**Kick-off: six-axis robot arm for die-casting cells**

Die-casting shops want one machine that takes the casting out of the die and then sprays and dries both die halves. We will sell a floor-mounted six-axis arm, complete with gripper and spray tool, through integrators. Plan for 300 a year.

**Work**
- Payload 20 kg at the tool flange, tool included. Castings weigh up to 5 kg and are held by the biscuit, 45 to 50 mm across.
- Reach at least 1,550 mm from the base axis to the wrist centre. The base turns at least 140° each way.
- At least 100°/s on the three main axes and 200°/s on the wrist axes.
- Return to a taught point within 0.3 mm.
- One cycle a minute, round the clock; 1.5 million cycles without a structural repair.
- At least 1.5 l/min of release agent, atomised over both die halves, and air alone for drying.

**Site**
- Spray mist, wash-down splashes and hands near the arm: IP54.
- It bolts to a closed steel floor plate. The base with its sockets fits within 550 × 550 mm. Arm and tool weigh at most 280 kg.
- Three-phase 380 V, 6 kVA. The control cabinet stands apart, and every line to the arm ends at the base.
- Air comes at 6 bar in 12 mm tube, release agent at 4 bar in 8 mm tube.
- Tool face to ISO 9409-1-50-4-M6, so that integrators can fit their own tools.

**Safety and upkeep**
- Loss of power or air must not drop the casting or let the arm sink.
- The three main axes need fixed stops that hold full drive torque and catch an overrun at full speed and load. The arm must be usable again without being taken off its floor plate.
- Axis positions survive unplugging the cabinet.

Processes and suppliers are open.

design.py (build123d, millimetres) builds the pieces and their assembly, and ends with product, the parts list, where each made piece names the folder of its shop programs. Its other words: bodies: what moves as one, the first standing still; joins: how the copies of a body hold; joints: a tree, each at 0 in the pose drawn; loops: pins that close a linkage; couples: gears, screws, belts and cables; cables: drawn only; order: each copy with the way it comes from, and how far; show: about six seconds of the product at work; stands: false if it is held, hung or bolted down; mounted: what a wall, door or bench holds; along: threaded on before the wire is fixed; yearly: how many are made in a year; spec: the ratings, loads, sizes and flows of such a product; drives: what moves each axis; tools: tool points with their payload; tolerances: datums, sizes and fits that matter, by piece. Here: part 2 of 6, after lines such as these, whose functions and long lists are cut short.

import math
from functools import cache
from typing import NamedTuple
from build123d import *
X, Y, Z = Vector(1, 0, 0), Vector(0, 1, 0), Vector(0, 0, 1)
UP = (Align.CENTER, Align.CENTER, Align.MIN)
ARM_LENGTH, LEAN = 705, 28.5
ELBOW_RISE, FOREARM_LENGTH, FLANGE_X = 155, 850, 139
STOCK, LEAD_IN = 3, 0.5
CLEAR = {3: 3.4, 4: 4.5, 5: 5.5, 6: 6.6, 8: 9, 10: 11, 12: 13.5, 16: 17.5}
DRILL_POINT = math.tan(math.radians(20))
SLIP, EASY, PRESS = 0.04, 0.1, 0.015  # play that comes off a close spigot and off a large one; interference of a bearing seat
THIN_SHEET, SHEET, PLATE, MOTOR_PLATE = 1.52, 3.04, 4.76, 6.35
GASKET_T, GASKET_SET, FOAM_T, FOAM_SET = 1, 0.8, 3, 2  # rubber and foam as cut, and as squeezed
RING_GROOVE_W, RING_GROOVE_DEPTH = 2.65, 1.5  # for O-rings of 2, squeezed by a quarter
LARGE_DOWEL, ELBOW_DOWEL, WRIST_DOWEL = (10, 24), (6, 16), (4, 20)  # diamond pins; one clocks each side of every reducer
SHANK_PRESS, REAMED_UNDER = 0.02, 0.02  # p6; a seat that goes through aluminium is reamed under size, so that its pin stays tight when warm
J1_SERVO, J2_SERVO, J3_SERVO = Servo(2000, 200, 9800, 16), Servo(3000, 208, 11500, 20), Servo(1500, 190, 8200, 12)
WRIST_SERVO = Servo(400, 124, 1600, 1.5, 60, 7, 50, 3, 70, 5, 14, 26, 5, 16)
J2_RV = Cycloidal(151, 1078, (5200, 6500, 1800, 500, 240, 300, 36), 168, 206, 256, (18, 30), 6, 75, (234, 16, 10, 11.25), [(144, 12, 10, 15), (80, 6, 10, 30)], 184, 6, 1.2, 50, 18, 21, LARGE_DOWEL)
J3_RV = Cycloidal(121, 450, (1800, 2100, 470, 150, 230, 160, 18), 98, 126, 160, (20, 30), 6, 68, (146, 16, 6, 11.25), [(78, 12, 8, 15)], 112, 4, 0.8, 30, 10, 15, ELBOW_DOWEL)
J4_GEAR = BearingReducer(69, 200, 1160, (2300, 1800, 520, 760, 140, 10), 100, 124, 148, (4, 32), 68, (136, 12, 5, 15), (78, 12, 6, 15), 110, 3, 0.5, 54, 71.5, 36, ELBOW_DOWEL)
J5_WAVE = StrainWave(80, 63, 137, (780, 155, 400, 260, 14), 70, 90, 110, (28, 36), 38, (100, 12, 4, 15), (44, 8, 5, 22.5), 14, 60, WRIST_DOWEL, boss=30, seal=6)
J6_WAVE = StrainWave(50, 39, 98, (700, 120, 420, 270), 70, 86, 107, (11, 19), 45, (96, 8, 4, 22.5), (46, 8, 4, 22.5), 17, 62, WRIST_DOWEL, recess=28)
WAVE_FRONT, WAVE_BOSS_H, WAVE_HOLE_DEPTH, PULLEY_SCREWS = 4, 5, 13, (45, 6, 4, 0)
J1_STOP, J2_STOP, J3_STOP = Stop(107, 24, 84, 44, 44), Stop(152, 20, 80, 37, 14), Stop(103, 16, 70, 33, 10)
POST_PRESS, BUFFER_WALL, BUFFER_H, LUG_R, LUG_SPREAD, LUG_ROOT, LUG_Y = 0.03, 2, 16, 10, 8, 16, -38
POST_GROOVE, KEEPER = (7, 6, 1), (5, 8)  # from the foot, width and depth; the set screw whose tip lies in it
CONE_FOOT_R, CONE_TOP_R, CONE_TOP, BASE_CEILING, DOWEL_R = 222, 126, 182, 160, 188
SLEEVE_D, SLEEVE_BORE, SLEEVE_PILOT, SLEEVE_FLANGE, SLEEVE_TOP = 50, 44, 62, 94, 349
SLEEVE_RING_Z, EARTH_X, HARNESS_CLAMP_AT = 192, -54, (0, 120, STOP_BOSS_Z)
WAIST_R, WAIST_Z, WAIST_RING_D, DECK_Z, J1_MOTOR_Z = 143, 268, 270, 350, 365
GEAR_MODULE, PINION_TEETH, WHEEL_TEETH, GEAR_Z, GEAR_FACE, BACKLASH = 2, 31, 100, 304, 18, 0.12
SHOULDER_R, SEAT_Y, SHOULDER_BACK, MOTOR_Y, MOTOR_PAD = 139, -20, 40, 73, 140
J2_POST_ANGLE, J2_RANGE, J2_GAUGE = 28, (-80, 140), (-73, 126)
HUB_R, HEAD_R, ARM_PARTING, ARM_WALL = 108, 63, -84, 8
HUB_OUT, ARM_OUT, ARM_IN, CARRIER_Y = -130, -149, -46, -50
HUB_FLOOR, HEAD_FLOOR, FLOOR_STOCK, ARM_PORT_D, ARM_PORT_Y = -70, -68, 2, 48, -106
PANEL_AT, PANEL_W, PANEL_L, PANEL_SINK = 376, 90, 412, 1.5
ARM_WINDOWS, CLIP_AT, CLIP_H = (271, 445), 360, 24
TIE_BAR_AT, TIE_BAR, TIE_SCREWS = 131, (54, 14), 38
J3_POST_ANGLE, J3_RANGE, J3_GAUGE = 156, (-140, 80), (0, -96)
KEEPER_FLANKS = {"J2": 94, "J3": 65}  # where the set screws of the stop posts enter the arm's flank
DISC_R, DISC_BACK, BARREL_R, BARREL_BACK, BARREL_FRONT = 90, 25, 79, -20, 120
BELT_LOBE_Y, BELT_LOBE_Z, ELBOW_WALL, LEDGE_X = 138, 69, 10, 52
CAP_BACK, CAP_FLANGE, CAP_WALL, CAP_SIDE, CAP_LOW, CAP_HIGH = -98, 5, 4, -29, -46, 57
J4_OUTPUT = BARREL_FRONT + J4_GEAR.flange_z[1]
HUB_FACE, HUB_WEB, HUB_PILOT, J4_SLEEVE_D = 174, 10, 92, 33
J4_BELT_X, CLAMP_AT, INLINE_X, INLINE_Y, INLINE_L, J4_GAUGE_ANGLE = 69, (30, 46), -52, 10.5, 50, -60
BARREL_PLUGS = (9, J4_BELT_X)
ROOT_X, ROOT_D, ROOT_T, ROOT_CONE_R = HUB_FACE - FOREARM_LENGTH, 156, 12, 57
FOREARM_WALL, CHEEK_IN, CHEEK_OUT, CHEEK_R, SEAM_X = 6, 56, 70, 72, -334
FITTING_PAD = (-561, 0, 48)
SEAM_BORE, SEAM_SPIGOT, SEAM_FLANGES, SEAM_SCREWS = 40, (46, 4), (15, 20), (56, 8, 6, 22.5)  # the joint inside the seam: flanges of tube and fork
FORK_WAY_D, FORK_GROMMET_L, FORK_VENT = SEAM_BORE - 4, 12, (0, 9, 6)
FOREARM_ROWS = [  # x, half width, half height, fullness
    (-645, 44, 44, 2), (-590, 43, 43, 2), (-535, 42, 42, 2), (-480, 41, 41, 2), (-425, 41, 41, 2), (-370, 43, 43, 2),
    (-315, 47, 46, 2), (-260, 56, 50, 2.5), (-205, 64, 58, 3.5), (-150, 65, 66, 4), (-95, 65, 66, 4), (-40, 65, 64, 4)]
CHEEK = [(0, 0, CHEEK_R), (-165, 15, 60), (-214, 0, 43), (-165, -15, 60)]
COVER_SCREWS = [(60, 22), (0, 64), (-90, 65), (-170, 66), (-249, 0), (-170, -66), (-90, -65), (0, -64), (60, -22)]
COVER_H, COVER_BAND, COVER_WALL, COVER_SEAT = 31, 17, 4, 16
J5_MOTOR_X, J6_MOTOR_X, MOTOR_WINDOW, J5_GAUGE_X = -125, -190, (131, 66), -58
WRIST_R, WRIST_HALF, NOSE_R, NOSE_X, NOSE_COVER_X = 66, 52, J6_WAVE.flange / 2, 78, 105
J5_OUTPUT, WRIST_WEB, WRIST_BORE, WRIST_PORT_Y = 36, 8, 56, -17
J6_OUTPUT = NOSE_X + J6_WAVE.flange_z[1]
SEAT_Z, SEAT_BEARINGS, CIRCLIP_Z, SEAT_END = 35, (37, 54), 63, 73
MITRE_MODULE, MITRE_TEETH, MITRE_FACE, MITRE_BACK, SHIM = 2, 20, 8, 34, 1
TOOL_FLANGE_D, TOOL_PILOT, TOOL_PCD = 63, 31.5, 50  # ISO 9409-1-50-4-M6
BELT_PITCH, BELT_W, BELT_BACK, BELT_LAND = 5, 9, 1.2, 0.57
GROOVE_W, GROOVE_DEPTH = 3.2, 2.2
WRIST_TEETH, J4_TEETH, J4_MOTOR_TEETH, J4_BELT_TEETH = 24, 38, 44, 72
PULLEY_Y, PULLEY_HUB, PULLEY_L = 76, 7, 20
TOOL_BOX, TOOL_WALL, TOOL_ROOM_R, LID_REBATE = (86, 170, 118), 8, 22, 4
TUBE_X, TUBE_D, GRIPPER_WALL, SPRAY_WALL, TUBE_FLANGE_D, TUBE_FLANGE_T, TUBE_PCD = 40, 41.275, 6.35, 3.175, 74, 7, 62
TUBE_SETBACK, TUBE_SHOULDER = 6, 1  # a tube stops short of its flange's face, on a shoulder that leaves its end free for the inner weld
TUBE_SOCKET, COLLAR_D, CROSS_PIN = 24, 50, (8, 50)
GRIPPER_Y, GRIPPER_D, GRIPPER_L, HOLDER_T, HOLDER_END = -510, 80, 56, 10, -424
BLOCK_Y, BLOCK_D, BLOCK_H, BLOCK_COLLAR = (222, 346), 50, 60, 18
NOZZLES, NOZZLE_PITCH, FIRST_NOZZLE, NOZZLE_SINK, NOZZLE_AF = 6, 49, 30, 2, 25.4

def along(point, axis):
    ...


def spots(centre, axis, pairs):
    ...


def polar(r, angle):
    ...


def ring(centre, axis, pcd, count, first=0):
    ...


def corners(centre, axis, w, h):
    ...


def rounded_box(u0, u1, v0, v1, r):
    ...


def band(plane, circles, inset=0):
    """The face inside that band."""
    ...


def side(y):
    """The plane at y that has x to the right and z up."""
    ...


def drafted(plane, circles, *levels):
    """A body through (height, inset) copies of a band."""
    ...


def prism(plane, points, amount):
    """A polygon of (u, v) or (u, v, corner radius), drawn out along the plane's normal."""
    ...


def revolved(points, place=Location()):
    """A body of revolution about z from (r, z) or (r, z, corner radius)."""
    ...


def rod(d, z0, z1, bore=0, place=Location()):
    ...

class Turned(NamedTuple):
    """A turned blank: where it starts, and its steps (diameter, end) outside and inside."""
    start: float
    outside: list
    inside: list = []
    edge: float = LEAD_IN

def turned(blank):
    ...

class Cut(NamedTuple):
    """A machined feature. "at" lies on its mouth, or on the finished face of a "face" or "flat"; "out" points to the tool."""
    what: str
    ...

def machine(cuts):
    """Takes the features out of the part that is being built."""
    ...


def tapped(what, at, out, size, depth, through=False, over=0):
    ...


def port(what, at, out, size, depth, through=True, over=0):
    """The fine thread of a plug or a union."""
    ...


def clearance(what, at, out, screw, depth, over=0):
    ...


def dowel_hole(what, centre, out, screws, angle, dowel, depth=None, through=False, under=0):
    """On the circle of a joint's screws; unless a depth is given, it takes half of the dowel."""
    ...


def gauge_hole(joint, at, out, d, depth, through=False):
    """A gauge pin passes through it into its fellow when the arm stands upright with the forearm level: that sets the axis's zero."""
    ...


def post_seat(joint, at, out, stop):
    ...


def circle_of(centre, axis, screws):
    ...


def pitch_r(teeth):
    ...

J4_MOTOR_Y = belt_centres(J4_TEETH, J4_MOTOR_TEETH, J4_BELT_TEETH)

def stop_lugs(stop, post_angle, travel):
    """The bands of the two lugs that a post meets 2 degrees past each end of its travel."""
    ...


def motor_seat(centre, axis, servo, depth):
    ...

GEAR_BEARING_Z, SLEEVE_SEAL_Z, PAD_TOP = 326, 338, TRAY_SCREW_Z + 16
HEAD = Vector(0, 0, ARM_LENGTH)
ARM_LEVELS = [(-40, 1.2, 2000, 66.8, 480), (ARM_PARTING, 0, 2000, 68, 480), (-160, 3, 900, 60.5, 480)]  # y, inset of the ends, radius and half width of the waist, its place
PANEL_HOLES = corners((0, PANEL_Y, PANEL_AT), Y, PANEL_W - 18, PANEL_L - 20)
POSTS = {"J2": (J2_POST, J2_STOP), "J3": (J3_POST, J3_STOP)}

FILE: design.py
ARM_CUTS = {
    "J2 seat": Cut("seat of the J2 carrier", "bore", [(0, ARM_IN, 0)], Y, J2_RV.output, ARM_IN - CARRIER_Y, fit=True, over=1),
    "J3 seat": Cut("seat of the J3 carrier", "bore", [HEAD + Y * ARM_IN], Y, J3_RV.output, ARM_IN - CARRIER_Y, fit=True, over=1),
    "J2 floor": Cut("face under the J2 screws", "bore", [(0, HUB_FLOOR - STOCK, 0)], -Y, 168, STOCK),
    "J3 floor": Cut("face under the J3 screws", "bore", [HEAD + Y * (HEAD_FLOOR - STOCK)], -Y, 95, STOCK),
    "J2 screws": clearance("J2 carrier screws", [p for s in J2_RV.carrier_screws for p in circle_of((0, CARRIER_Y, 0), Y, s)], Y, 10, CARRIER_Y - HUB_FLOOR),
    "J3 screws": clearance("J3 carrier screws", circle_of(HEAD + Y * CARRIER_Y, Y, J3_RV.carrier_screws[0]), Y, 8, CARRIER_Y - HEAD_FLOOR),
    "J2 dowel": dowel_hole("the J2 carrier", Y * CARRIER_Y, Y, J2_RV.carrier_screws[0], 0, J2_RV.dowel),
    "J3 dowel": dowel_hole("the J3 carrier", HEAD + Y * CARRIER_Y, Y, J3_RV.carrier_screws[0], 0, J3_RV.dowel),
    "outlets": Cut("ways to the grease outlets", "drill", [Y * CARRIER_Y, HEAD + Y * CARRIER_Y], Y, 14, CARRIER_Y - HUB_FLOOR + STOCK, through=True),
    **{f"{joint} well": Cut(f"well of the {joint} stop post", "bore", [at], Y, stop.d + 8, stop.well, over=0.5) for joint, (at, stop) in POSTS.items()},
    **{f"{joint} post": post_seat(joint, at, Y, stop) for joint, (at, stop) in POSTS.items()},
    "J2 gauge": gauge_hole("J2", spots(Y * ARM_IN, Y, [J2_GAUGE])[0], Y, 8, 12),
    "J3 gauge": gauge_hole("J3", spots(HEAD + Y * ARM_IN, Y, [J3_GAUGE])[0], Y, 8, ARM_WALL, True),
    "tie seat": Cut("seat of the tie bar", "pocket", [(0, ARM_OUT, TIE_BAR_AT)], -Y, (TIE_BAR[0] + 4, TIE_BAR[1] + 6, 5), 1, over=1),
    "tie": tapped("tie bar screws", [(s * TIE_SCREWS / 2, ARM_OUT + 1, TIE_BAR_AT) for s in (-1, 1)], -Y, 5, 9),
    "ties": tapped("holes for cable ties", spots((0, ARM_OUT, 0), Y, [(-40, 620), (40, 620)]), -Y, 6, ARM_WALL, True, 1),
    "panel": Cut("seat of the name panel", "pocket", [(0, ARM_OUT, PANEL_AT)], -Y, (PANEL_W + 2, PANEL_L + 2, 10), PANEL_SINK, over=1),
    "panel screws": tapped("panel screws", PANEL_HOLES, -Y, 5, ARM_WALL - PANEL_SINK, True),
    "clamps": tapped("holes for hose clamps", spots((0, ARM_OUT, 0), Y, [(-12, 152), (12, 152), (-20, 606), (20, 606)]), -Y, 8, ARM_WALL, True, 1),
}
CLIP_HOLES = {
    "clip": tapped("hole for the conduit clamp", [(0, ARM_IN, CLIP_AT)], Y, 8, ARM_WALL, True),
    "tooling": tapped("tooling holes", [(0, ARM_IN, z + way * 25) for z in ARM_WINDOWS for way in (-1, 1)], Y, 8, ARM_WALL, True),
}


def groove_middle(stop):
    """How far the groove of a post lies under the mouth of its seat."""
    return stop.length - stop.free - POST_GROOVE[0] - POST_GROOVE[1] / 2


KEEPER_HOLES = {joint: tapped(f"set screw of the {joint} stop post", [(KEEPER_FLANKS[joint], at.Y - stop.well - groove_middle(stop), at.Z)], X, KEEPER[0], KEEPER_FLANKS[joint] - at.X - stop.d / 2 + 1, True, 1)
                for joint, (at, stop) in POSTS.items()}


def arm_flanks(wall):
    with BuildPart() as body:
        loft([band(side(y), [(0, 0, HUB_R - inset), (r + w, z, -r), (0, ARM_LENGTH, HEAD_R - inset), (-r - w, z, -r)], wall) for y, inset, r, w, z in ARM_LEVELS], ruled=True)
    return body.part


def barrel_relief(wall):
    """The hollow in the arm's back that takes the J4 barrel at the end of its swing."""
    r, end = BARREL_R + 3 + wall, BARREL_BACK - CAP_FLANGE - 6 - wall
    return revolved([(0, end - 2), (r, end, 6), (r, 60), (0, 60)], Pos(HEAD) * Rot(0, J3_RANGE[0] - 3, 0) * along(Z * ELBOW_RISE, X))


@cache
def arm_skin():
    with BuildPart() as skin:
        add(arm_flanks(0))
        cranked = [(HUB_OUT, -130), (HUB_OUT, 30, 200), (ARM_OUT, 122, 100), (ARM_OUT, 630, 60), (HUB_OUT, 686, 60), (HUB_OUT, 800), (ARM_IN, 800), (ARM_IN, -130)]
        add(prism(Plane.YZ.offset(-150), cranked, 300), mode=Mode.INTERSECT)
        add(revolved([(0, HUB_OUT + 4), (HEAD_R - 4, HUB_OUT + 4), (HEAD_R + 9, ARM_PARTING), (HEAD_R + 8, ARM_IN - 1), (0, ARM_IN - 1)], along(HEAD, Y)))
        add(barrel_relief(0), mode=Mode.SUBTRACT)
    return skin.part


@cache
def arm_room():
    mouth = -ARM_OUT + 18
    with BuildPart() as room:
        add(arm_flanks(ARM_WALL))
        inner = [(ARM_OUT + ARM_WALL, 134, 8), (ARM_OUT + ARM_WALL, 628, 8), (ARM_IN - ARM_WALL, 628, 8), (ARM_IN - ARM_WALL, 134, 8)]
        add(prism(Plane.YZ.offset(-150), inner, 300), mode=Mode.INTERSECT)
        add(barrel_relief(ARM_WALL), mode=Mode.SUBTRACT)
        for at, stop in POSTS.values():  # bosses of the stop posts
            extrude(band(side(ARM_IN), [(at.X + more, at.Z, stop.d / 2 + 10) for more in (0, 20)]), stop.well + stop.length - stop.free + 12, dir=-Y, mode=Mode.SUBTRACT)
        add(drafted(side(0), [(0, 0, HUB_R - 10), (28, 106, 16), (-28, 106, 16)], (FLOOR_STOCK - HUB_FLOOR, 6), (-HUB_FLOOR + 7, 1), (mouth, 0)))
        add(revolved([(0, FLOOR_STOCK - HEAD_FLOOR), (HEAD_R - 11, FLOOR_STOCK - HEAD_FLOOR, 3), (HEAD_R - 9, mouth), (0, mouth)], along(HEAD, -Y)))
        add([rod(ARM_PORT_D, z, z + 70, place=Pos(0, ARM_PORT_Y, 0)) for z in (90, 605)])
        for z in ARM_WINDOWS:
            extrude(band(side(ARM_OUT + 15), [(0, z - 35, 24), (0, z + 35, 24)]), 33, dir=-Y)
    return room.part


def make_upper_arm():
    with BuildPart() as arm:
        add(arm_skin())
        add(arm_room(), mode=Mode.SUBTRACT)
        machine(ARM_CUTS | CLIP_HOLES | KEEPER_HOLES)
    return arm.part


# ---------------------------------------------------------------- elbow

BARREL = Vector(0, 0, ELBOW_RISE)
J3_LUGS = stop_lugs(J3_STOP, J3_POST_ANGLE, [-end for end in J3_RANGE[::-1]])
J4_MOTOR = BARREL + Y * J4_MOTOR_Y
J4_PLATE_SCREWS = corners(J4_MOTOR + X * LEDGE_X, X, 40, 98)
CAP_SCREWS = spots(BARREL + X * BARREL_BACK, X, [(-60, 18), (-60, -18), (46, 63.5), (46, -63.5), (108, 63.5), (108, -63.5)])
LEDGE_HOLES = {"plate": tapped("J4 motor plate screws", J4_PLATE_SCREWS, -X, 5, 11.5)}
ELBOW_CUTS = {
    "J3 face": Cut("face and room for the J3 flange", "bore", [Y * LUG_Y], -Y, J3_RV.flange + 3, SEAT_Y - LUG_Y, cored=118),
    "J3 bore": Cut("seat of the J3 case", "bore", [(0, SEAT_Y, 0)], -Y, J3_RV.body, 39, cored=118, fit=True),
    "J3 case": tapped("J3 case screws", circle_of((0, SEAT_Y, 0), Y, J3_RV.case_screws), -Y, 6, 17),
    "J3 dowel": dowel_hole("the J3 case", Y * SEAT_Y, -Y, J3_RV.case_screws, J3_RV.case_dowel, J3_RV.dowel),
    "J3 gauge": gauge_hole("J3", spots(Y * (SEAT_Y + 0.5), Y, [J3_GAUGE])[0], -Y, 8, 24, True),
    "barrel": port("inspection ports of the J4 drive", [BARREL + (x, -BARREL_R, 0) for x in BARREL_PLUGS], -Y, 8, BARREL_R - 61),
    **motor_seat(Y * MOTOR_Y, Y, J3_SERVO, MOTOR_Y - 18),
    "J4 face": Cut("face for the J4 case", "face", [BARREL + X * BARREL_FRONT], X, 2 * BARREL_R + 6, STOCK + 1, cored=116),
    "J4 bore": Cut("seat of the J4 case", "bore", [BARREL + X * BARREL_FRONT], X, J4_GEAR.body, J4_GEAR.length - J4_GEAR.flange_z[1] + 2, cored=116, fit=True),
    "J4 case": tapped("J4 case screws", circle_of(BARREL + X * BARREL_FRONT, X, J4_GEAR.case_screws), X, 5, 15),
    "J4 dowel": dowel_hole("the J4 case", BARREL + X * BARREL_FRONT, X, J4_GEAR.case_screws, 0, J4_GEAR.dowel),
    "back": Cut("face for the rear cap", "flat", [BARREL + (BARREL_BACK + GASKET_SET, 30, 8)], -X, (230, 162, 0), 20),
    "ledge": Cut("ledge of the J4 motor plate", "pocket", [J4_MOTOR + X * (LEDGE_X - STOCK)], -X, (92, 116, 16), STOCK),
    "cap": tapped("rear cap screws", [p + X * GASKET_SET for p in CAP_SCREWS], -X, 4, 9),
    "clamp": tapped("hose guide", spots(BARREL + Y * BELT_LOBE_Y, Y, [CLAMP_AT]), Y, 8, ELBOW_WALL, True),
    "grease": port("J3 grease inlet and vent", [(-MOTOR_PAD / 2 + 2, 48, z) for z in (-20, 20)], -X, 10, 21, over=1),
}


def belt_lobe(inset, r):
    return rounded_box(0, BELT_LOBE_Y - inset, ELBOW_RISE - BELT_LOBE_Z + inset, ELBOW_RISE + BELT_LOBE_Z - inset, r)


@cache
def elbow_skin():
    back, pad = BARREL_BACK - STOCK, MOTOR_PAD / 2 - 3
    with BuildPart() as skin:
        roof = [(back, -80), (BARREL_FRONT + 1.6, -80), (BARREL_FRONT + STOCK, 0), (BARREL_FRONT + 1.6, 80), (back, 80)]  # stock and draft of the front
        add(rod(2 * BARREL_R, back - 5, BARREL_FRONT + 9, place=along(BARREL, X)) & prism(Plane.XY, roof, 2 * ELBOW_RISE))
        add(revolved([(0, SEAT_Y - STOCK), (J3_RV.flange / 2 + 0.6, SEAT_Y - STOCK), (J3_RV.flange / 2 + 1, SEAT_Y + 0.5), (DISC_R - 0.6, SEAT_Y + 0.5, 2), (DISC_R, 0), (DISC_R - 0.7, DISC_BACK, 4), (0, DISC_BACK)], along((0, 0, 0), Y)))
        add(drafted(side(0), rounded_box(-pad, pad, -pad, pad, 14), (-MOTOR_Y - STOCK, 0), (0, -1.9)))
        neck = [(30, 20, 56), (112, 66, -22), (88, 120, 12), (-6, 120, 10), (-44, 100, -24), (-20, 50, 30)]
        add(drafted(side(0), neck, (2 - DISC_BACK, 0.6), (0, 0), (-SEAT_Y - 1, 0.6)))
        for lug in J3_LUGS:
            add(drafted(side(0), lug, (3 - DISC_BACK, 0), (0, -0.6), (-LUG_Y, 0.4)))
        add(drafted(side(0), [(*J3_GAUGE, 10), (0, 10 - DISC_R, 14)], (-4.5, 0.1), (0, 0), (-SEAT_Y - 0.5, 0.5)))  # ear of the gauge hole
        top, low = ELBOW_RISE + BELT_LOBE_Z, ELBOW_RISE - BELT_LOBE_Z
        flanks = [(back - 5, low + 2, 3), (62, low + 9, 10), (88, low + 31, 10), (88, top - 31, 10), (62, top - 9, 10), (back - 5, top - 2, 3)]
        add(drafted(side(0), flanks, (-BELT_LOBE_Y - 5, 0), (0, -2.8)) & prism(Plane.YZ.offset(back), [(0, low - 3), (BELT_LOBE_Y, low, 18), (BELT_LOBE_Y, top, 18), (0, top + 3)], 140))
        for x0, x1, w, h in ((-16, 20, 25, 86), (62, 104, 22, 82)):  # pads for fittings
            add(drafted(side(0), rounded_box(x0, x1, ELBOW_RISE + 66, ELBOW_RISE + h, 2), (-w, 0.5), (0, 0), (w, 0.5)))
    return skin.part


@cache
def elbow_rooms():
    """The room of the J4 drive, and that of the J3 reducer."""
    back, ledge = BARREL_BACK - 25, LEDGE_X - 2
    with BuildPart() as barrel:
        add(revolved([(0, back), (56, back), (56, -4, 4), (71, 2, 6), (71, 40, 10), (63, 52, 4), (63, 83, 3), (58, 88, 3), (58, BARREL_FRONT + 25), (0, BARREL_FRONT + 25)], along(BARREL, X)))
        extrude(band(Plane.YZ.offset(back), belt_lobe(ELBOW_WALL, 14)), ledge - back, dir=X)
        extrude(band(Plane.YZ.offset(ledge - 5), [(0, ELBOW_RISE, 40), (J4_MOTOR_Y + 10, ELBOW_RISE, 40)]), 43, dir=X)
    return barrel.part, revolved([(0, -100), (59, -100), (59, 21, 3), (51, 25, 3), (51, MOTOR_Y + 25), (0, MOTOR_Y + 25)], along((0, 0, 0), Y))


def make_elbow_housing():
    with BuildPart() as elbow:
        add(elbow_skin())
        add(elbow_rooms(), mode=Mode.SUBTRACT)
        machine(ELBOW_CUTS | LEDGE_HOLES)
    return elbow.part


# ---------------------------------------------------------------- forearm

ROOT_SCREWS, ROOT_DOWEL = (136, 8, 8, 0), -22.5
PLATE_SLOTS = [(x, z) for x in (-5, 19) for z in (-41, 41)]
WINDOW_AT = (J5_MOTOR_X + J6_MOTOR_X) / 2
J5_SEAT = J5_OUTPUT + J5_WAVE.flange_z[0]


def cheek_cuts(way, motor_x):
    face, name = Y * (way * CHEEK_OUT), "J5" if way > 0 else "J6"
    return {
        f"{name} side": Cut("face for the cover", "flat", [face + X * -93], Y * way, (336, 156, 0), STOCK + 1),
        f"{name} cover": tapped("cover screws", spots(face, Y, COVER_SCREWS), Y * way, 4, 10),
        f"{name} plate": tapped("motor plate screws", spots(face + X * motor_x, Y, PLATE_SLOTS), Y * way, 5, 9),
    }


# The forearm is two castings that meet at the seam round its neck, so that each can stand on end in the mill. Wrist and payload bend
# the joint with 470 N m in an emergency stop, which takes off half of what its screws press.
SEAM, SEAM_SEAT = X * SEAM_X, X * (SEAM_X - SEAM_FLANGES[0])
FOREARM_TUBE_CUTS = {
    "spigot end": Cut("end of the spigot", "face", [(ROOT_X - 5, 0, 0)], -X, ROOT_D + 6, STOCK + 1, cored=60),
    "root": Cut("flange face and spigot", "bore", [(ROOT_X - 5, 0, 0)], -X, ROOT_D + 8, 5, island=HUB_PILOT - EASY),
    "root screws": clearance("flange screws", circle_of((ROOT_X, 0, 0), X, ROOT_SCREWS), -X, 8, ROOT_T + STOCK),
    "root dowel": dowel_hole("the J4 hub", X * ROOT_X, -X, ROOT_SCREWS, ROOT_DOWEL, ELBOW_DOWEL, ROOT_T + STOCK, True),
    "J4 gauge": clearance("way for the gauge pin of J4", ring(X * ROOT_X, X, J4_GEAR.case_screws[0], 1, J4_GAUGE_ANGLE), -X, 6, ROOT_T + STOCK),
    "root back": Cut("face under the screw heads", "bore", [(ROOT_X + ROOT_T + 6, 0, 0)], X, ROOT_D + 8, 6, island=2 * ROOT_CONE_R + 1),
    "seam": Cut("face of the seam", "face", [SEAM], X, 100, STOCK + 1, cored=30),
    "way": Cut("way for the wrist leads", "bore", [SEAM], X, SEAM_BORE, SEAM_FLANGES[0] + STOCK + 1, cored=34),
    "recess": Cut("seat of the fork's spigot", "bore", [SEAM], X, SEAM_SPIGOT[0], SEAM_SPIGOT[1] + 1, cored=34, fit=True),
    "seam screws": clearance("seam screws", circle_of(SEAM, X, SEAM_SCREWS), X, SEAM_SCREWS[2], SEAM_FLANGES[0] + STOCK),
    "seam dowel": dowel_hole("the fork", SEAM, X, SEAM_SCREWS, 0, WRIST_DOWEL, SEAM_FLANGES[0] + STOCK, True),
    "seam back": Cut("face under the seam screws", "bore", [SEAM_SEAT - X * STOCK], -X, SEAM_SCREWS[0] + 12, STOCK, over=1),
}
FOREARM_CUTS = {
    "spigot end": Cut("end of the spigot", "face", [SEAM - X * SEAM_SPIGOT[1]], -X, 100, STOCK + 1, cored=30),
    "seam": Cut("face of the seam and spigot", "bore", [SEAM - X * SEAM_SPIGOT[1]], -X, 100, SEAM_SPIGOT[1], island=SEAM_SPIGOT[0] - SLIP),
    "seam screws": tapped("seam screws", circle_of(SEAM, X, SEAM_SCREWS), -X, SEAM_SCREWS[2], SEAM_FLANGES[1], True),
    "seam dowel": dowel_hole("the tube", SEAM, -X, SEAM_SCREWS, 0, WRIST_DOWEL),
    **cheek_cuts(1, J5_MOTOR_X),
    "J5 flange": Cut("seat of the J5 flange", "bore", [Y * CHEEK_OUT], Y, J5_WAVE.flange + 1, CHEEK_OUT - J5_SEAT, cored=82),
    "J5 bore": Cut("seat of the J5 case", "bore", [Y * J5_SEAT], Y, J5_WAVE.body, J5_SEAT - CHEEK_IN + 1, cored=82, fit=True),
    "J5 case": tapped("J5 case screws", circle_of(Y * J5_SEAT, Y, J5_WAVE.case_screws), Y, 4, J5_SEAT - CHEEK_IN, True),
    "J5 dowel": dowel_hole("the J5 case", Y * J5_SEAT, Y, J5_WAVE.case_screws, 0, J5_WAVE.dowel, J5_SEAT - CHEEK_IN, True, REAMED_UNDER),
    **cheek_cuts(-1, J6_MOTOR_X),
    "bearing": Cut("seat of the floating wrist bearing", "bore", [Y * -CHEEK_OUT], -Y, 100, 11, cored=82, fit=True),
    "lip": Cut("lip behind the bearing", "bore", [Y * (11 - CHEEK_OUT)], -Y, 94, 5, cored=82),
    "J5 gauge": gauge_hole("J5", (J5_GAUGE_X, -CHEEK_OUT, 0), -Y, 6, CHEEK_OUT - CHEEK_IN, True),
}


@cache
def forearm_loft(wall):
    sections = []
    for x, w, h, n in FOREARM_ROWS:
        angles = [k * math.pi / 16 for k in range(32)]
        reach = [(abs(math.cos(a) / (w - wall)) ** n + abs(math.sin(a) / (h - wall)) ** n) ** (-1 / n) for a in angles]
        points = [Vector(x, r * math.cos(a), r * math.sin(a)) for r, a in zip(reach, angles)]
        sections.append(Face(Wire(Edge.make_spline(points[8:] + points[:8], periodic=True, parameters=list(range(33))))))
    with BuildPart() as body:
        loft(sections)
    return body.part


def fork_gap(wall=0):
    """The room in which the wrist swings, from cheek to cheek."""
    return prism(side(CHEEK_IN + 20 * bool(wall)), [(100, 100), (-130 - wall, 100), (-86 - wall, 34, 20), (-86 - wall, -34, 20), (-130 - wall, -100), (100, -100)], 2 * CHEEK_IN + 40 * bool(wall))


def beyond(x, way, draft=0):
    """All that lies ahead of a cut across the forearm (way 1) or behind it (-1); the cut's draft falls away from z = 0."""
    return prism(side(100), [(x, 0), (x + way * draft, 100), (x + way * 500, 100), (x + way * 500, -100), (x + way * draft, -100)], 200)


@cache
def forearm_tube_skin():
    with BuildPart() as skin:
        add(forearm_loft(0) & beyond(SEAM_X + STOCK, -1, 2))
        face = ROOT_X + ROOT_T + 2
        add(revolved([(0, ROOT_X - 5 - STOCK), (50, ROOT_X - 5 - STOCK), (51, ROOT_X), (ROOT_CONE_R + 4, ROOT_X), (ROOT_CONE_R + 4, face - 1), (ROOT_CONE_R, face + 2, 4),
                      (ROOT_CONE_R - 2, face + 14, 12), (40, face + 50), (0, face + 50)], along((0, 0, 0), X)) & beyond(ROOT_X - 5 - STOCK, 1, 2))
        lens = [(ROOT_X - 2, -80), (face, -80), (face + 1.6, 0), (face, 80), (ROOT_X - 2, 80), (ROOT_X - 3.6, 0)]  # the flange, with its stock and draft
        add(rod(ROOT_D, ROOT_X - 9, face + 9, place=along((0, 0, 0), X)) & prism(side(80), lens, 160))
        add(drafted(Plane.XY, centred(34, 32, 4, *FITTING_PAD[:2]), (34, -1), (FITTING_PAD[2], 0.5)))
    return skin.part


@cache
def forearm_tube_room():
    with BuildPart() as room:
        add(forearm_loft(FOREARM_WALL) & beyond(SEAM_SEAT.X - STOCK, -1))
        add(revolved([(0, ROOT_X - 35), (40, ROOT_X - 35), (40, ROOT_X + 34), (33, ROOT_X + 62), (0, ROOT_X + 62)], along((0, 0, 0), X)))
        add(rod(SEAM_BORE - 2 * STOCK, SEAM_SEAT.X - 10, SEAM_X + 30, place=along((0, 0, 0), X)))
    return room.part


def make_forearm_tube():
    with BuildPart() as forearm:
        add(forearm_tube_skin())
        add(forearm_tube_room(), mode=Mode.SUBTRACT)
        machine(FOREARM_TUBE_CUTS)
    return forearm.part


@cache
def forearm_skin():
    with BuildPart() as skin:
        add(forearm_loft(0) & beyond(SEAM_X - STOCK, 1, 2))
        add(rod(SEAM_SPIGOT[0] + 2 * STOCK, SEAM_X - 20, SEAM_X, place=along((0, 0, 0), X)) & beyond(SEAM_X - SEAM_SPIGOT[1] - STOCK, 1, 2))
        for y in (CHEEK_OUT + STOCK, -CHEEK_IN + 7):
            extrude(band(side(y), CHEEK), CHEEK_OUT + STOCK - CHEEK_IN + 7, dir=-Y)
        add(fork_gap(), mode=Mode.SUBTRACT)
    return skin.part


@cache
def forearm_room():
    with BuildPart() as room:
        add(forearm_loft(FOREARM_WALL) & beyond(SEAM_X + SEAM_FLANGES[1], 1))
        add(fork_gap(FOREARM_WALL), mode=Mode.SUBTRACT)
        add(rod(FORK_WAY_D, SEAM_X - 35, SEAM_X + SEAM_FLANGES[1] + 10, place=along((0, 0, 0), X)))
        w, h = MOTOR_WINDOW
        extrude(band(side(CHEEK_OUT + 25), rounded_box(WINDOW_AT - w / 2, WINDOW_AT + w / 2, -h / 2, h / 2, 5)), 2 * CHEEK_OUT + 50, dir=-Y)
    return room.part


def forearm_eye():
    return rod(82, -CHEEK_OUT - 25, CHEEK_OUT + 25, place=along((0, 0, 0), Y))


def make_forearm():
    with BuildPart() as forearm:
        add(forearm_skin())
        add([forearm_room(), forearm_eye()], mode=Mode.SUBTRACT)
        machine(FOREARM_CUTS)
    return forearm.part


COVER_CUTS = {
    "rim": Cut("sealing face", "flat", [(-93, 0, 0)], -Z, (340, 160, 0), STOCK),
    "seats": Cut("screw seats", "drill", spots((0, 0, COVER_SEAT + 2), Z, COVER_SCREWS), Z, 8, 2, flat=True),
    "screws": clearance("screws", spots((0, 0, COVER_SEAT), Z, COVER_SCREWS), Z, 4, COVER_SEAT),
}


@cache
def cover_skin():
    with BuildPart() as skin:
        add(drafted(Plane.XY, CHEEK, (-2, 0), (COVER_BAND, 1), (COVER_H - 3, 6), (COVER_H, 10)))
        for x, y in COVER_SCREWS:  # scallops for the screw heads
            out = (Vector(x, y) - Vector(min(max(x, -170), 0), 0)).normalized() * 15
            add(drafted(Plane.XY, [(x, y, 5), (x + out.X, y + out.Y, 8)], (COVER_SEAT + 0.5, 0), (COVER_H + 1, -0.6)), mode=Mode.SUBTRACT)
    return skin.part


@cache
def cover_room():
    roof = COVER_H - COVER_WALL
    with BuildPart() as room:
        add(drafted(Plane.XY, CHEEK, (-3, 5), (COVER_BAND - 1, 5.6), (roof - 2, 9.5), (roof - 0.5, 11), (roof, 13)))
        with Locations(*spots((0, 0, -4), Z, COVER_SCREWS)):
            Cone(5, 10, COVER_H + 4, align=UP, mode=Mode.SUBTRACT)
    return room.part


def make_fork_cover():
    with BuildPart() as cover:
        add(cover_skin())
        add(cover_room(), mode=Mode.SUBTRACT)
        machine(COVER_CUTS)
    return cover.part


def make_cover_gasket():
    with BuildPart() as gasket:
        with BuildSketch():
            add(band(Plane.XY, CHEEK, 0.5))
            add(band(Plane.XY, CHEEK, 6), mode=Mode.SUBTRACT)
            with Locations(*COVER_SCREWS):
                Circle(6)
                Circle(CLEAR[4] / 2, mode=Mode.SUBTRACT)
        extrude(amount=GASKET_T)
    return gasket.part


# ---------------------------------------------------------------- wrist body

SEAT_SCREWS, NOSE_CORE_R = (68, 6, 4, 30), 39
WRIST_SIDE_AT, WRIST_SIDE = X * ((NOSE_X - WRIST_R) / 2), (NOSE_X + WRIST_R + 8, 2 * WRIST_R + 4, 0)

WRIST_CUTS = {
    "J5 side": Cut("J5 side", "flat", [WRIST_SIDE_AT + Y * WRIST_HALF], Y, WRIST_SIDE, STOCK + 1),
    "recess": Cut("room for the J5 reducer", "bore", [Y * WRIST_HALF], Y, J5_WAVE.body + 3, WRIST_HALF - J5_OUTPUT - 2, cored=80),
    "J5 seat": Cut("face for the J5 output", "bore", [Y * (J5_OUTPUT + 2)], Y, J5_WAVE.output + 1, 2),
    "J5 pilot": Cut("pilot of the J5 output", "bore", [Y * J5_OUTPUT], Y, J5_WAVE.boss, WRIST_WEB + STOCK, fit=True),
    "J5 dowel": dowel_hole("the J5 output", Y * J5_OUTPUT, Y, J5_WAVE.output_screws, 0, J5_WAVE.dowel, WRIST_WEB + STOCK, True, REAMED_UNDER),
    "J5 screws": clearance("J5 output screws", circle_of(Y * J5_OUTPUT, Y, J5_WAVE.output_screws), Y, 5, WRIST_WEB + STOCK),
    "J6 side": Cut("J6 side", "flat", [WRIST_SIDE_AT - Y * WRIST_HALF], -Y, WRIST_SIDE, STOCK + 1),
    "bore": Cut("gear room and pilot of the bearing seat", "bore", [Y * -WRIST_HALF], -Y, WRIST_BORE, WRIST_HALF + J5_OUTPUT - WRIST_WEB, fit=True),
    "seat screws": tapped("bearing seat screws", circle_of(Y * -WRIST_HALF, Y, SEAT_SCREWS), -Y, 4, 10),
    "J5 gauge": gauge_hole("J5", (J5_GAUGE_X, -WRIST_HALF, 0), -Y, 6, 8),
    "nose": Cut("nose", "face", [X * NOSE_X], X, 2 * NOSE_R + 4, STOCK + 1, cored=40),
    "J6 bore": Cut("seat of the J6 case", "bore", [X * NOSE_X], X, J6_WAVE.body, 27, cored=46, fit=True),
    "J6 screws": tapped("J6 case screws", circle_of(X * NOSE_X, X, J6_WAVE.case_screws), X, 4, 11),
    "J6 dowel": dowel_hole("the J6 case", X * NOSE_X, X, J6_WAVE.case_screws, 0, J6_WAVE.dowel, 8),
}
# The gear room is filled with semi-fluid grease, so that the mitre gears dip in it
WRIST_PORTS = {what: port(f"grease {what}", [(0, WRIST_PORT_Y, way * WRIST_R)], Z * way, 10, 10) for what, way in (("inlet", 1), ("outlet", -1))}


@cache
def wrist_skin():
    half = WRIST_HALF + 2
    with BuildPart() as skin:
        add(revolved([(0, -half - 1), (WRIST_R, -half + 0.7), (WRIST_R, half - 0.7), (0, half + 1)], along((0, 0, 0), Y)))
        roof = [(-1, -55), (NOSE_X + 1.8, -55), (NOSE_X + STOCK, 0), (NOSE_X + 1.8, 55), (-1, 55)]  # stock and draft of the nose
        add(rod(2 * NOSE_R, 0, NOSE_X + 9, place=along((0, 0, 0), X)) & prism(side(55), roof, 110))
    return skin.part


@cache
def wrist_rooms():
    with BuildPart() as gears:
        near, far, r = 16 - WRIST_HALF, J5_OUTPUT - WRIST_WEB - 2, WRIST_R - 9
        add(revolved([(0, -WRIST_HALF - 25), (24, -WRIST_HALF - 25), (24, near, 2), (r, near, 8), (r, far, 6), (0, far)], along((0, 0, 0), Y)))
        add(revolved([(0, 30), (23, 30), (23, 44), (NOSE_CORE_R, 56, 3), (NOSE_CORE_R, NOSE_X + 25), (0, NOSE_X + 25)], along((0, 0, 0), X)))
    return gears.part, revolved([(0, J5_OUTPUT + 4), (42, J5_OUTPUT + 4, 3), (42, WRIST_HALF + 35), (0, WRIST_HALF + 35)], along((0, 0, 0), Y))


def make_wrist_body():
    with BuildPart() as wrist:
        add(wrist_skin())
        add(wrist_rooms(), mode=Mode.SUBTRACT)
        machine(WRIST_CUTS | WRIST_PORTS)
    return wrist.part


# ---------------------------------------------------------------- turned pieces

def finished(blank, cuts):
    with BuildPart() as piece:
        add(turned(blank))
        machine(cuts)
    return piece.part


def flank(module, teeth):
    """One flank of an involute tooth, from root to tip, as (radius, half angle)."""
    r = module * teeth / 2
    base, involute = r * math.cos(math.radians(20)), lambda a: math.tan(a) - a
    half = (math.pi * module / 2 - BACKLASH) / (2 * r) + involute(math.radians(20))
    return [(q, half - involute(math.acos(min(base / q, 1)))) for q in (r + module * k for k in (-1.25, -0.7, -0.15, 0.4, 1))]


def cut_teeth(teeth, z0, z1):
    """Takes the gaps out of a gear blank; a tooth stands on +x."""
    line = [(r, 180 / teeth - math.degrees(a)) for r, a in flank(GEAR_MODULE, teeth)]
    left, right = [polar(r, a) for r, a in line], [polar(r, -a) for r, a in line]
    with BuildSketch() as gap:
        with BuildLine():
            Spline(*right)
            Polyline(right[-1], (right[-1][0] + 1, right[-1][1]), (left[-1][0] + 1, left[-1][1]), left[-1])
            Spline(*left[::-1])
            Line(left[0], right[0])
        make_face()
    with BuildSketch(Plane.XY.offset(z0)) as gaps:
        with PolarLocations(0, teeth, 180 / teeth):
            add(gap.sketch)
    extrude(gaps.sketch, z1 - z0, mode=Mode.SUBTRACT)


def cut_keyway(bore, key, z0, z1):
    with Locations((0, 0, z0)):
        Box(keyway_top(bore, key), key, z1 - z0, align=(Align.MIN, Align.CENTER, Align.MIN), mode=Mode.SUBTRACT)


def ring_groove(d, z):
    return rod(d + 1, z, z + RING_GROOVE_W, d - 2 * RING_GROOVE_DEPTH)


def keyway_top(bore, key):
    return bore / 2 + 0.4 * key + 0.3


SLEEVE_FLANGE_Z = BASE_CEILING - 6
SLEEVE = Turned(SLEEVE_FLANGE_Z - 6, [(SLEEVE_D, SLEEVE_FLANGE_Z), (SLEEVE_FLANGE, BASE_CEILING), (SLEEVE_PILOT - SLIP, BASE_CEILING + 14), (SLEEVE_PILOT - 0.4, SLEEVE_RING_Z + 7), (SLEEVE_D, SLEEVE_TOP)],
                [(SLEEVE_BORE, SLEEVE_TOP)], 0.8)
SLEEVE_GROOVE_D = SLEEVE_PILOT - 2 * RING_GROOVE_DEPTH  # its O-ring, in the reducer's carrier, keeps the grease out of the base
SLEEVE_CUTS = {"screws": clearance("flange screws", ring((0, 0, SLEEVE_FLANGE_Z), Z, 78, 4, 45), -Z, 6, 6)}


def make_j1_cable_sleeve():
    with BuildPart() as sleeve:
        add(finished(SLEEVE, SLEEVE_CUTS))
        add(ring_groove(SLEEVE_PILOT, SLEEVE_RING_Z), mode=Mode.SUBTRACT)
    return sleeve.part


SUN_TOP, SUN_FLANGE, SUN_SCREWS = 296, 92, (78, 6, 6, 0)
WHEEL = Turned(SUN_TOP - 3, [(110, GEAR_Z), (GEAR_MODULE * (WHEEL_TEETH + 2), GEAR_Z + GEAR_FACE), (86, GEAR_BEARING_Z), (80 + PRESS, GEAR_BEARING_Z + 10)], [(SUN_FLANGE, SUN_TOP), (56, GEAR_BEARING_Z + 10)])
WHEEL_CUTS = {"screws": tapped("screws of the reducer's input gear", circle_of((0, 0, SUN_TOP), Z, SUN_SCREWS), -Z, 6, GEAR_Z - SUN_TOP)}


def make_j1_centre_gear():
    with BuildPart() as wheel:
        add(finished(WHEEL, WHEEL_CUTS))
        cut_teeth(WHEEL_TEETH, GEAR_Z, GEAR_Z + GEAR_FACE)
    return wheel.part


PINION_FACE, PINION_TOP = GEAR_FACE + 2, J1_MOTOR_Z - 7
PINION = Turned(GEAR_Z - 1, [(GEAR_MODULE * (PINION_TEETH + 2), GEAR_Z - 1 + PINION_FACE), (42, PINION_TOP)], [(J1_SERVO.shaft, PINION_TOP)])


def make_j1_pinion():
    with BuildPart() as pinion:
        add(turned(PINION))
        cut_teeth(PINION_TEETH, PINION.start, PINION.start + PINION_FACE)
        cut_keyway(J1_SERVO.shaft, J1_SERVO.key, PINION.start, PINION_TOP)
    return pinion.part


END_PLATE = Turned(0, [(34, 5)], [(CLEAR[6], 5)])


def make_pinion_end_plate():
    return turned(END_PLATE)


def post_blank(stop, fit):
    """The mouth of its seat lies on z = 0."""
    return Turned(stop.free - stop.length, [(stop.d + fit, stop.free)], edge=1)


def grooved_post(stop):
    _, width, depth = POST_GROOVE
    with BuildPart() as post:
        add(turned(post_blank(stop, -SLIP)))
        add(rod(stop.d, -groove_middle(stop) - width / 2, -groove_middle(stop) + width / 2, stop.d - 2 * depth), mode=Mode.SUBTRACT)
    return post.part


def make_j1_stop_post():
    return turned(post_blank(J1_STOP, POST_PRESS))


def make_j2_stop_post():
    return grooved_post(J2_STOP)


def make_j3_stop_post():
    return grooved_post(J3_STOP)


J4_HUB = Turned(BARREL_FRONT + 2, [(2 * BARREL_R, HUB_FACE)], [(J4_GEAR.flange + 3, J4_OUTPUT - 2), (J4_GEAR.output, J4_OUTPUT), (J4_SLEEVE_D, J4_OUTPUT + HUB_WEB), (HUB_PILOT, HUB_FACE)])
J4_HUB_CUTS = {
    "output": clearance("J4 output screws", circle_of((0, 0, J4_OUTPUT + HUB_WEB), Z, J4_GEAR.output_screws), Z, J4_GEAR.output_screws[2], HUB_WEB),
    "forearm": tapped("forearm screws", circle_of((0, 0, HUB_FACE), Z, ROOT_SCREWS), Z, 8, 16),
    "output dowel": dowel_hole("the J4 output", Z * (J4_OUTPUT + HUB_WEB), Z, J4_GEAR.output_screws, 0, J4_GEAR.dowel, HUB_WEB, True, REAMED_UNDER),
    "forearm dowel": dowel_hole("the forearm", Z * HUB_FACE, Z, ROOT_SCREWS, ROOT_DOWEL, ELBOW_DOWEL),
    "gauge": gauge_hole("J4", ring(Z * HUB_FACE, Z, J4_GEAR.case_screws[0], 1, J4_GAUGE_ANGLE)[0], Z, ELBOW_DOWEL[0], HUB_FACE - J4_HUB.inside[0][1], True),
}


def make_j4_hub():
    return finished(J4_HUB, J4_HUB_CUTS)


J4_SLEEVE = Turned(LEDGE_X + 6, [(J4_SLEEVE_D - 0.6, J4_OUTPUT - 1), (J4_SLEEVE_D + 0.08, J4_OUTPUT + HUB_WEB), (38, J4_OUTPUT + HUB_WEB + 3)], [(28, J4_OUTPUT + HUB_WEB + 3)])


def make_j4_cable_sleeve():
    return turned(J4_SLEEVE)


J4_INPUT_X = J4_OUTPUT - J4_GEAR.shaft_end
J4_PULLEY = Turned(J4_BELT_X - 5.5, [(2 * (pitch_r(J4_TEETH) - BELT_LAND), J4_BELT_X + 5.5), (66, J4_INPUT_X + 3)], [(J4_GEAR.bore, J4_INPUT_X), (J4_GEAR.shaft, J4_INPUT_X + 3)], 0.3)
J4_PULLEY_CUTS = {"screws": clearance("screws", circle_of((0, 0, J4_PULLEY.start), Z, PULLEY_SCREWS), -Z, 4, J4_INPUT_X - J4_PULLEY.start)}


def cut_grooves(teeth, first, z0, z1):
    """Takes the round-bottomed grooves of a toothed belt out of a pulley."""
    with BuildSketch(Plane.XY.offset(z0)) as grooves:
        with PolarLocations(pitch_r(teeth) - BELT_LAND, teeth, first):
            SlotOverall(2 * GROOVE_DEPTH, GROOVE_W)
    extrude(grooves.sketch, z1 - z0, mode=Mode.SUBTRACT)


def groove_angles(first, second, centres):
    """Where a groove of each pulley lies, so that it takes a tooth of the belt."""
    r1, r2 = pitch_r(first), pitch_r(second)
    a = math.asin((r1 - r2) / centres)
    return 90 - math.degrees(a - BELT_PITCH / 2 / r1), 90 - math.degrees(a + (BELT_PITCH / 2 - centres * math.cos(a)) / r2)


J4_GROOVES = groove_angles(J4_TEETH, J4_MOTOR_TEETH, J4_MOTOR_Y)


def make_j4_hollow_pulley():
    with BuildPart() as pulley:
        add(finished(J4_PULLEY, J4_PULLEY_CUTS))
        cut_grooves(J4_TEETH, J4_GROOVES[0], J4_PULLEY.start, J4_PULLEY.outside[0][1])
    return pulley.part


BEARING_SEAT = Turned(SEAT_Z, [(WRIST_BORE - SLIP, WRIST_HALF), (78, CHEEK_OUT - 11), (80 + PRESS, CHEEK_OUT), (86, SEAT_END)], [(27, SEAT_BEARINGS[0]), (32, SEAT_END)])
CIRCLIP_GROOVE = (33.7, CIRCLIP_Z, CIRCLIP_Z + 1.3)  # DIN 472
BEARING_SEAT_CUTS = {
    "heads": Cut("counterbores", "drill", circle_of((0, 0, SEAT_END), Z, SEAT_SCREWS), Z, 8, 8, flat=True),
    "screws": clearance("screws", circle_of((0, 0, SEAT_END - 8), Z, SEAT_SCREWS), Z, 4, SEAT_END - 8 - WRIST_HALF),
}


def make_wrist_bearing_seat():
    with BuildPart() as seat:
        add(finished(BEARING_SEAT, BEARING_SEAT_CUTS))
        add(rod(*CIRCLIP_GROOVE), mode=Mode.SUBTRACT)
    return seat.part


CROSS_SHAFT = Turned(MITRE_BACK - 19, [(12, MITRE_BACK + SHIM), (15.01, SEAT_BEARINGS[0] + 9), (19, SEAT_BEARINGS[1]), (15.01, PULLEY_Y), (14, PULLEY_Y + PULLEY_L)], edge=0.3)
MITRE_KEY, MITRE_KEY_Z = (4, 14), MITRE_BACK - 9
CROSS_KEYWAYS = [(12, *MITRE_KEY, MITRE_KEY_Z), (14, WRIST_SERVO.key, WRIST_SERVO.key_l, PULLEY_Y + PULLEY_L / 2)]  # shaft, width, length, middle; DIN 6885


def key_shape(shaft, key, length, middle):
    """A round-ended parallel key as it lies in a shaft along z, on +x."""
    with BuildPart() as body:
        with BuildSketch(Plane.YZ.offset(shaft / 2 - 0.6 * key)):
            with Locations((0, middle)):
                SlotOverall(length, key, rotation=90)
        extrude(amount=key)
    return body.part


def make_cross_shaft():
    with BuildPart() as shaft:
        add(turned(CROSS_SHAFT))
        add([key_shape(*keyway) for keyway in CROSS_KEYWAYS], mode=Mode.SUBTRACT)
    return shaft.part


NOSE_FLANGE_X = NOSE_X + J6_WAVE.flange_z[1] - J6_WAVE.flange_z[0]
NOSE_SEAL_X = NOSE_COVER_X - 8
NOSE_COVER = Turned(NOSE_FLANGE_X, [(2 * NOSE_R, NOSE_COVER_X)], [(J6_WAVE.body + EASY, NOSE_SEAL_X - 2), (J6_WAVE.output + 2, NOSE_SEAL_X), (75, NOSE_COVER_X)])
NOSE_TRACK_D, FLANGE_DISC_D = 60, 90


def gauge_slot(r, z, out, depth):
    """A stepped key lies in the slots of nose cover and tool flange when J6 stands at zero."""
    return Cut("gauge slot of J6", "pocket", [(0, -r, z)], out, (8, 12, 3.5), depth)


NOSE_COVER_CUTS = {
    "heads": Cut("counterbores", "drill", circle_of((0, 0, NOSE_COVER_X), Z, J6_WAVE.case_screws), Z, 7.6, 5, flat=True),
    "screws": clearance("screws", circle_of((0, 0, NOSE_COVER_X - 5), Z, J6_WAVE.case_screws), Z, 4, NOSE_COVER_X - 5 - NOSE_FLANGE_X),
    "dowel": dowel_hole("the J6 case", Z * NOSE_COVER_X, Z, J6_WAVE.case_screws, 0, J6_WAVE.dowel, NOSE_COVER_X - NOSE_FLANGE_X, True),
    "gauge": gauge_slot(NOSE_R, NOSE_COVER_X, Z, 5),
}


def make_nose_cover():
    return finished(NOSE_COVER, NOSE_COVER_CUTS)


TOOL_FLANGE = Turned(J6_OUTPUT - 3, [(J6_WAVE.recess - SLIP, J6_OUTPUT), (NOSE_TRACK_D, NOSE_COVER_X + 2), (FLANGE_DISC_D, NOSE_COVER_X + 14), (TOOL_FLANGE_D, FLANGE_X)], [(20, FLANGE_X - 7), (TOOL_PILOT, FLANGE_X)])
FLANGE_GRIP = 13
TOOL_FLANGE_CUTS = {
    "heads": Cut("counterbores", "drill", circle_of((0, 0, FLANGE_X), Z, J6_WAVE.output_screws), Z, 7.6, FLANGE_X - J6_OUTPUT - FLANGE_GRIP, flat=True),
    "screws": clearance("J6 output screws", circle_of((0, 0, J6_OUTPUT), Z, J6_WAVE.output_screws), -Z, 4, FLANGE_GRIP + 1),
    "tool": tapped("tool screws", ring((0, 0, FLANGE_X), Z, TOOL_PCD, 4, 45), Z, 6, 12),
    "dowel": Cut("dowel", "ream", [(TOOL_PCD / 2, 0, FLANGE_X)], Z, 6, 9),
    "output dowel": dowel_hole("the J6 output", Z * J6_OUTPUT, -Z, J6_WAVE.output_screws, 0, J6_WAVE.dowel),
    "gauge": gauge_slot(FLANGE_DISC_D / 2, NOSE_COVER_X + 2, -Z, 12.5),
}


def make_tool_flange():  # ISO 9409-1-50-4-M6
    return finished(TOOL_FLANGE, TOOL_FLANGE_CUTS)


CENTRING_RING = Turned(-6, [(TOOL_PILOT - SLIP, 0), (TOOL_PILOT + 0.08, 4)], [(20, 4)])


def make_centring_ring():
    return turned(CENTRING_RING)


# A slip-on flange, TIG welded all round twice: on the hub's end, and inside, on the tube's end. Both fillets have a throat of 3.5 on the
# gripper tube, whose break would drop the casting; on the spray tube they have 2 and 2.2
TUBE_FLANGE = Turned(0, [(TUBE_FLANGE_D, TUBE_FLANGE_T), (52, 18)], [(TUBE_D - 2 * TUBE_SHOULDER, TUBE_SETBACK), (TUBE_D + 0.1, 18)])
TUBE_FLANGE_CUTS = {"screws": clearance("screws", ring((0, 0, TUBE_FLANGE_T), Z, TUBE_PCD, 4, 45), Z, 5, TUBE_FLANGE_T)}
TUBE_START = TOOL_BOX[1] / 2 + TUBE_SETBACK
GRIPPER_TUBE_L, SPRAY_TUBE_L = -HOLDER_END + TUBE_SOCKET - TUBE_START, BLOCK_Y[0] - BLOCK_COLLAR + TUBE_SOCKET + 10 - TUBE_START


def make_tube_flange():
    return finished(TUBE_FLANGE, TUBE_FLANGE_CUTS)


def cross_hole(at, depth):
    """For the spring pin that locks a head on its tube and sets its angle."""
    return {"pin": Cut("cross pin", "drill", [at], X, CROSS_PIN[0], depth, through=True)}


PIN_INSET = 10  # from the end of the tube
GRIPPER_TUBE_CUTS, SPRAY_TUBE_CUTS = (cross_hole((TUBE_D / 2, 0, length - PIN_INSET), TUBE_D) for length in (GRIPPER_TUBE_L, SPRAY_TUBE_L))


def tube(length, wall, cuts):
    with BuildPart() as piece:
        add(rod(TUBE_D, 0, length, TUBE_D - 2 * wall))
        machine(cuts)
    return piece.part


def make_gripper_tube():
    return tube(GRIPPER_TUBE_L, GRIPPER_WALL, GRIPPER_TUBE_CUTS)


def make_spray_tube():
    return tube(SPRAY_TUBE_L, SPRAY_WALL, SPRAY_TUBE_CUTS)


NOZZLE_THREAD, NOZZLE_RELIEF, NOZZLE_NECK_D, NOZZLE_HEX, NOZZLE_TIP = 11.5, 3, 8.2, 7, 13
INLET, ORIFICE, MIXING_BORE, JET, INLET_END, MIXING_START = 5, 1.5, 2, 0.5, -4, 0
JET_ANGLE, JET_LEAD, FLARE_H = 40, (0.8, 2.5), 1.5  # the neck flares square to the jet, whose lead hole starts there
FLARE_R = NOZZLE_NECK_D / 2 + FLARE_H * math.tan(math.radians(JET_ANGLE))
NOZZLE_PROFILE = [(0, -NOZZLE_THREAD), (4.2, -NOZZLE_THREAD), (5, 0.8 - NOZZLE_THREAD), (5, -NOZZLE_RELIEF), (NOZZLE_NECK_D / 2, -NOZZLE_RELIEF), (NOZZLE_NECK_D / 2, -FLARE_H), (FLARE_R, 0), (15, 0),
                  (15, NOZZLE_HEX), (7.5, NOZZLE_HEX), (6, NOZZLE_TIP), (0, NOZZLE_TIP)]
JET_MOUTH, JET_WAY = Vector(0, (NOZZLE_NECK_D / 2 + FLARE_R) / 2, -FLARE_H / 2), Y.rotate(Axis.X, -JET_ANGLE)
NOZZLE_CUTS = {
    "lead": Cut("lead hole of the jet", "drill", [JET_MOUTH], JET_WAY, *JET_LEAD, over=0.1),
    "jet": Cut("liquid jet", "drill", [JET_MOUTH - JET_WAY * JET_LEAD[1]], JET_WAY, JET, 2.8, through=True),
}


def make_nozzle():
    with BuildPart() as nozzle:
        add(revolved(NOZZLE_PROFILE))
        with BuildSketch(Plane.XY.offset(-NOZZLE_THREAD)):
            RegularPolygon(NOZZLE_AF / 2, 6, major_radius=False, rotation=30)
        extrude(amount=NOZZLE_THREAD + NOZZLE_TIP, mode=Mode.INTERSECT)
        inlet, orifice, mixing = INLET / 2, ORIFICE / 2, MIXING_BORE / 2
        add(revolved([(0, -NOZZLE_THREAD), (inlet, -NOZZLE_THREAD), (inlet, INLET_END), (orifice, INLET_END + (inlet - orifice) * DRILL_POINT), (orifice, MIXING_START - (mixing - orifice) * DRILL_POINT),
                      (mixing, MIXING_START), (mixing, NOZZLE_TIP - 3), (4, NOZZLE_TIP), (0, NOZZLE_TIP)]), mode=Mode.SUBTRACT)
        machine(NOZZLE_CUTS)
    return nozzle.part


# ---------------------------------------------------------------- sheet and plate

def sheet(outline, thickness, holes=(), windows=(), cuts=None):
    """A flat piece on z = 0 from its band, round holes (point, diameter) and windows (bands)."""
    with BuildPart() as plate:
        with BuildSketch():
            add(band(Plane.XY, outline))
            for point, d in holes:
                with Locations(point):
                    Circle(d / 2, mode=Mode.SUBTRACT)
            for window in windows:
                add(band(Plane.XY, window), mode=Mode.SUBTRACT)
        extrude(amount=thickness)
        machine(cuts or {})
    return plate.part


def centred(w, h, r, u=0, v=0):
    return rounded_box(u - w / 2, u + w / 2, v - h / 2, v + h / 2, r)


def corner_holes(w, h, screw):
    return [(p, CLEAR[screw]) for p in corners((0, 0, 0), Z, w, h)]


def make_name_panel():
    return sheet(centred(PANEL_W, PANEL_L, 9), THIN_SHEET, corner_holes(PANEL_W - 18, PANEL_L - 20, 5))


def make_tie_bar():
    return sheet(centred(*TIE_BAR, 3), SHEET, [((s * TIE_SCREWS / 2, 0), CLEAR[5]) for s in (-1, 1)])


LID_SCREWS = (TOOL_BOX[1] - 18, TOOL_BOX[2] - 18)
BLOCK_LID_SCREWS = [(u, s * v) for u, v in ((-46, BLOCK_H / 2 - 5), (24, BLOCK_H / 2 - 5), (50, 11)) for s in (-1, 1)]


def make_tool_box_lid():
    return sheet(centred(*TOOL_BOX[1:], 3), SHEET, corner_holes(*LID_SCREWS, 4))


TOOL_ROOM = (TOOL_BOX[1] - 2 * TOOL_WALL, TOOL_BOX[2] - 2 * TOOL_WALL, TOOL_ROOM_R)
REBATE = (TOOL_ROOM[0] + 2 * LID_REBATE, TOOL_ROOM[1] + 2 * LID_REBATE, TOOL_ROOM_R + LID_REBATE)
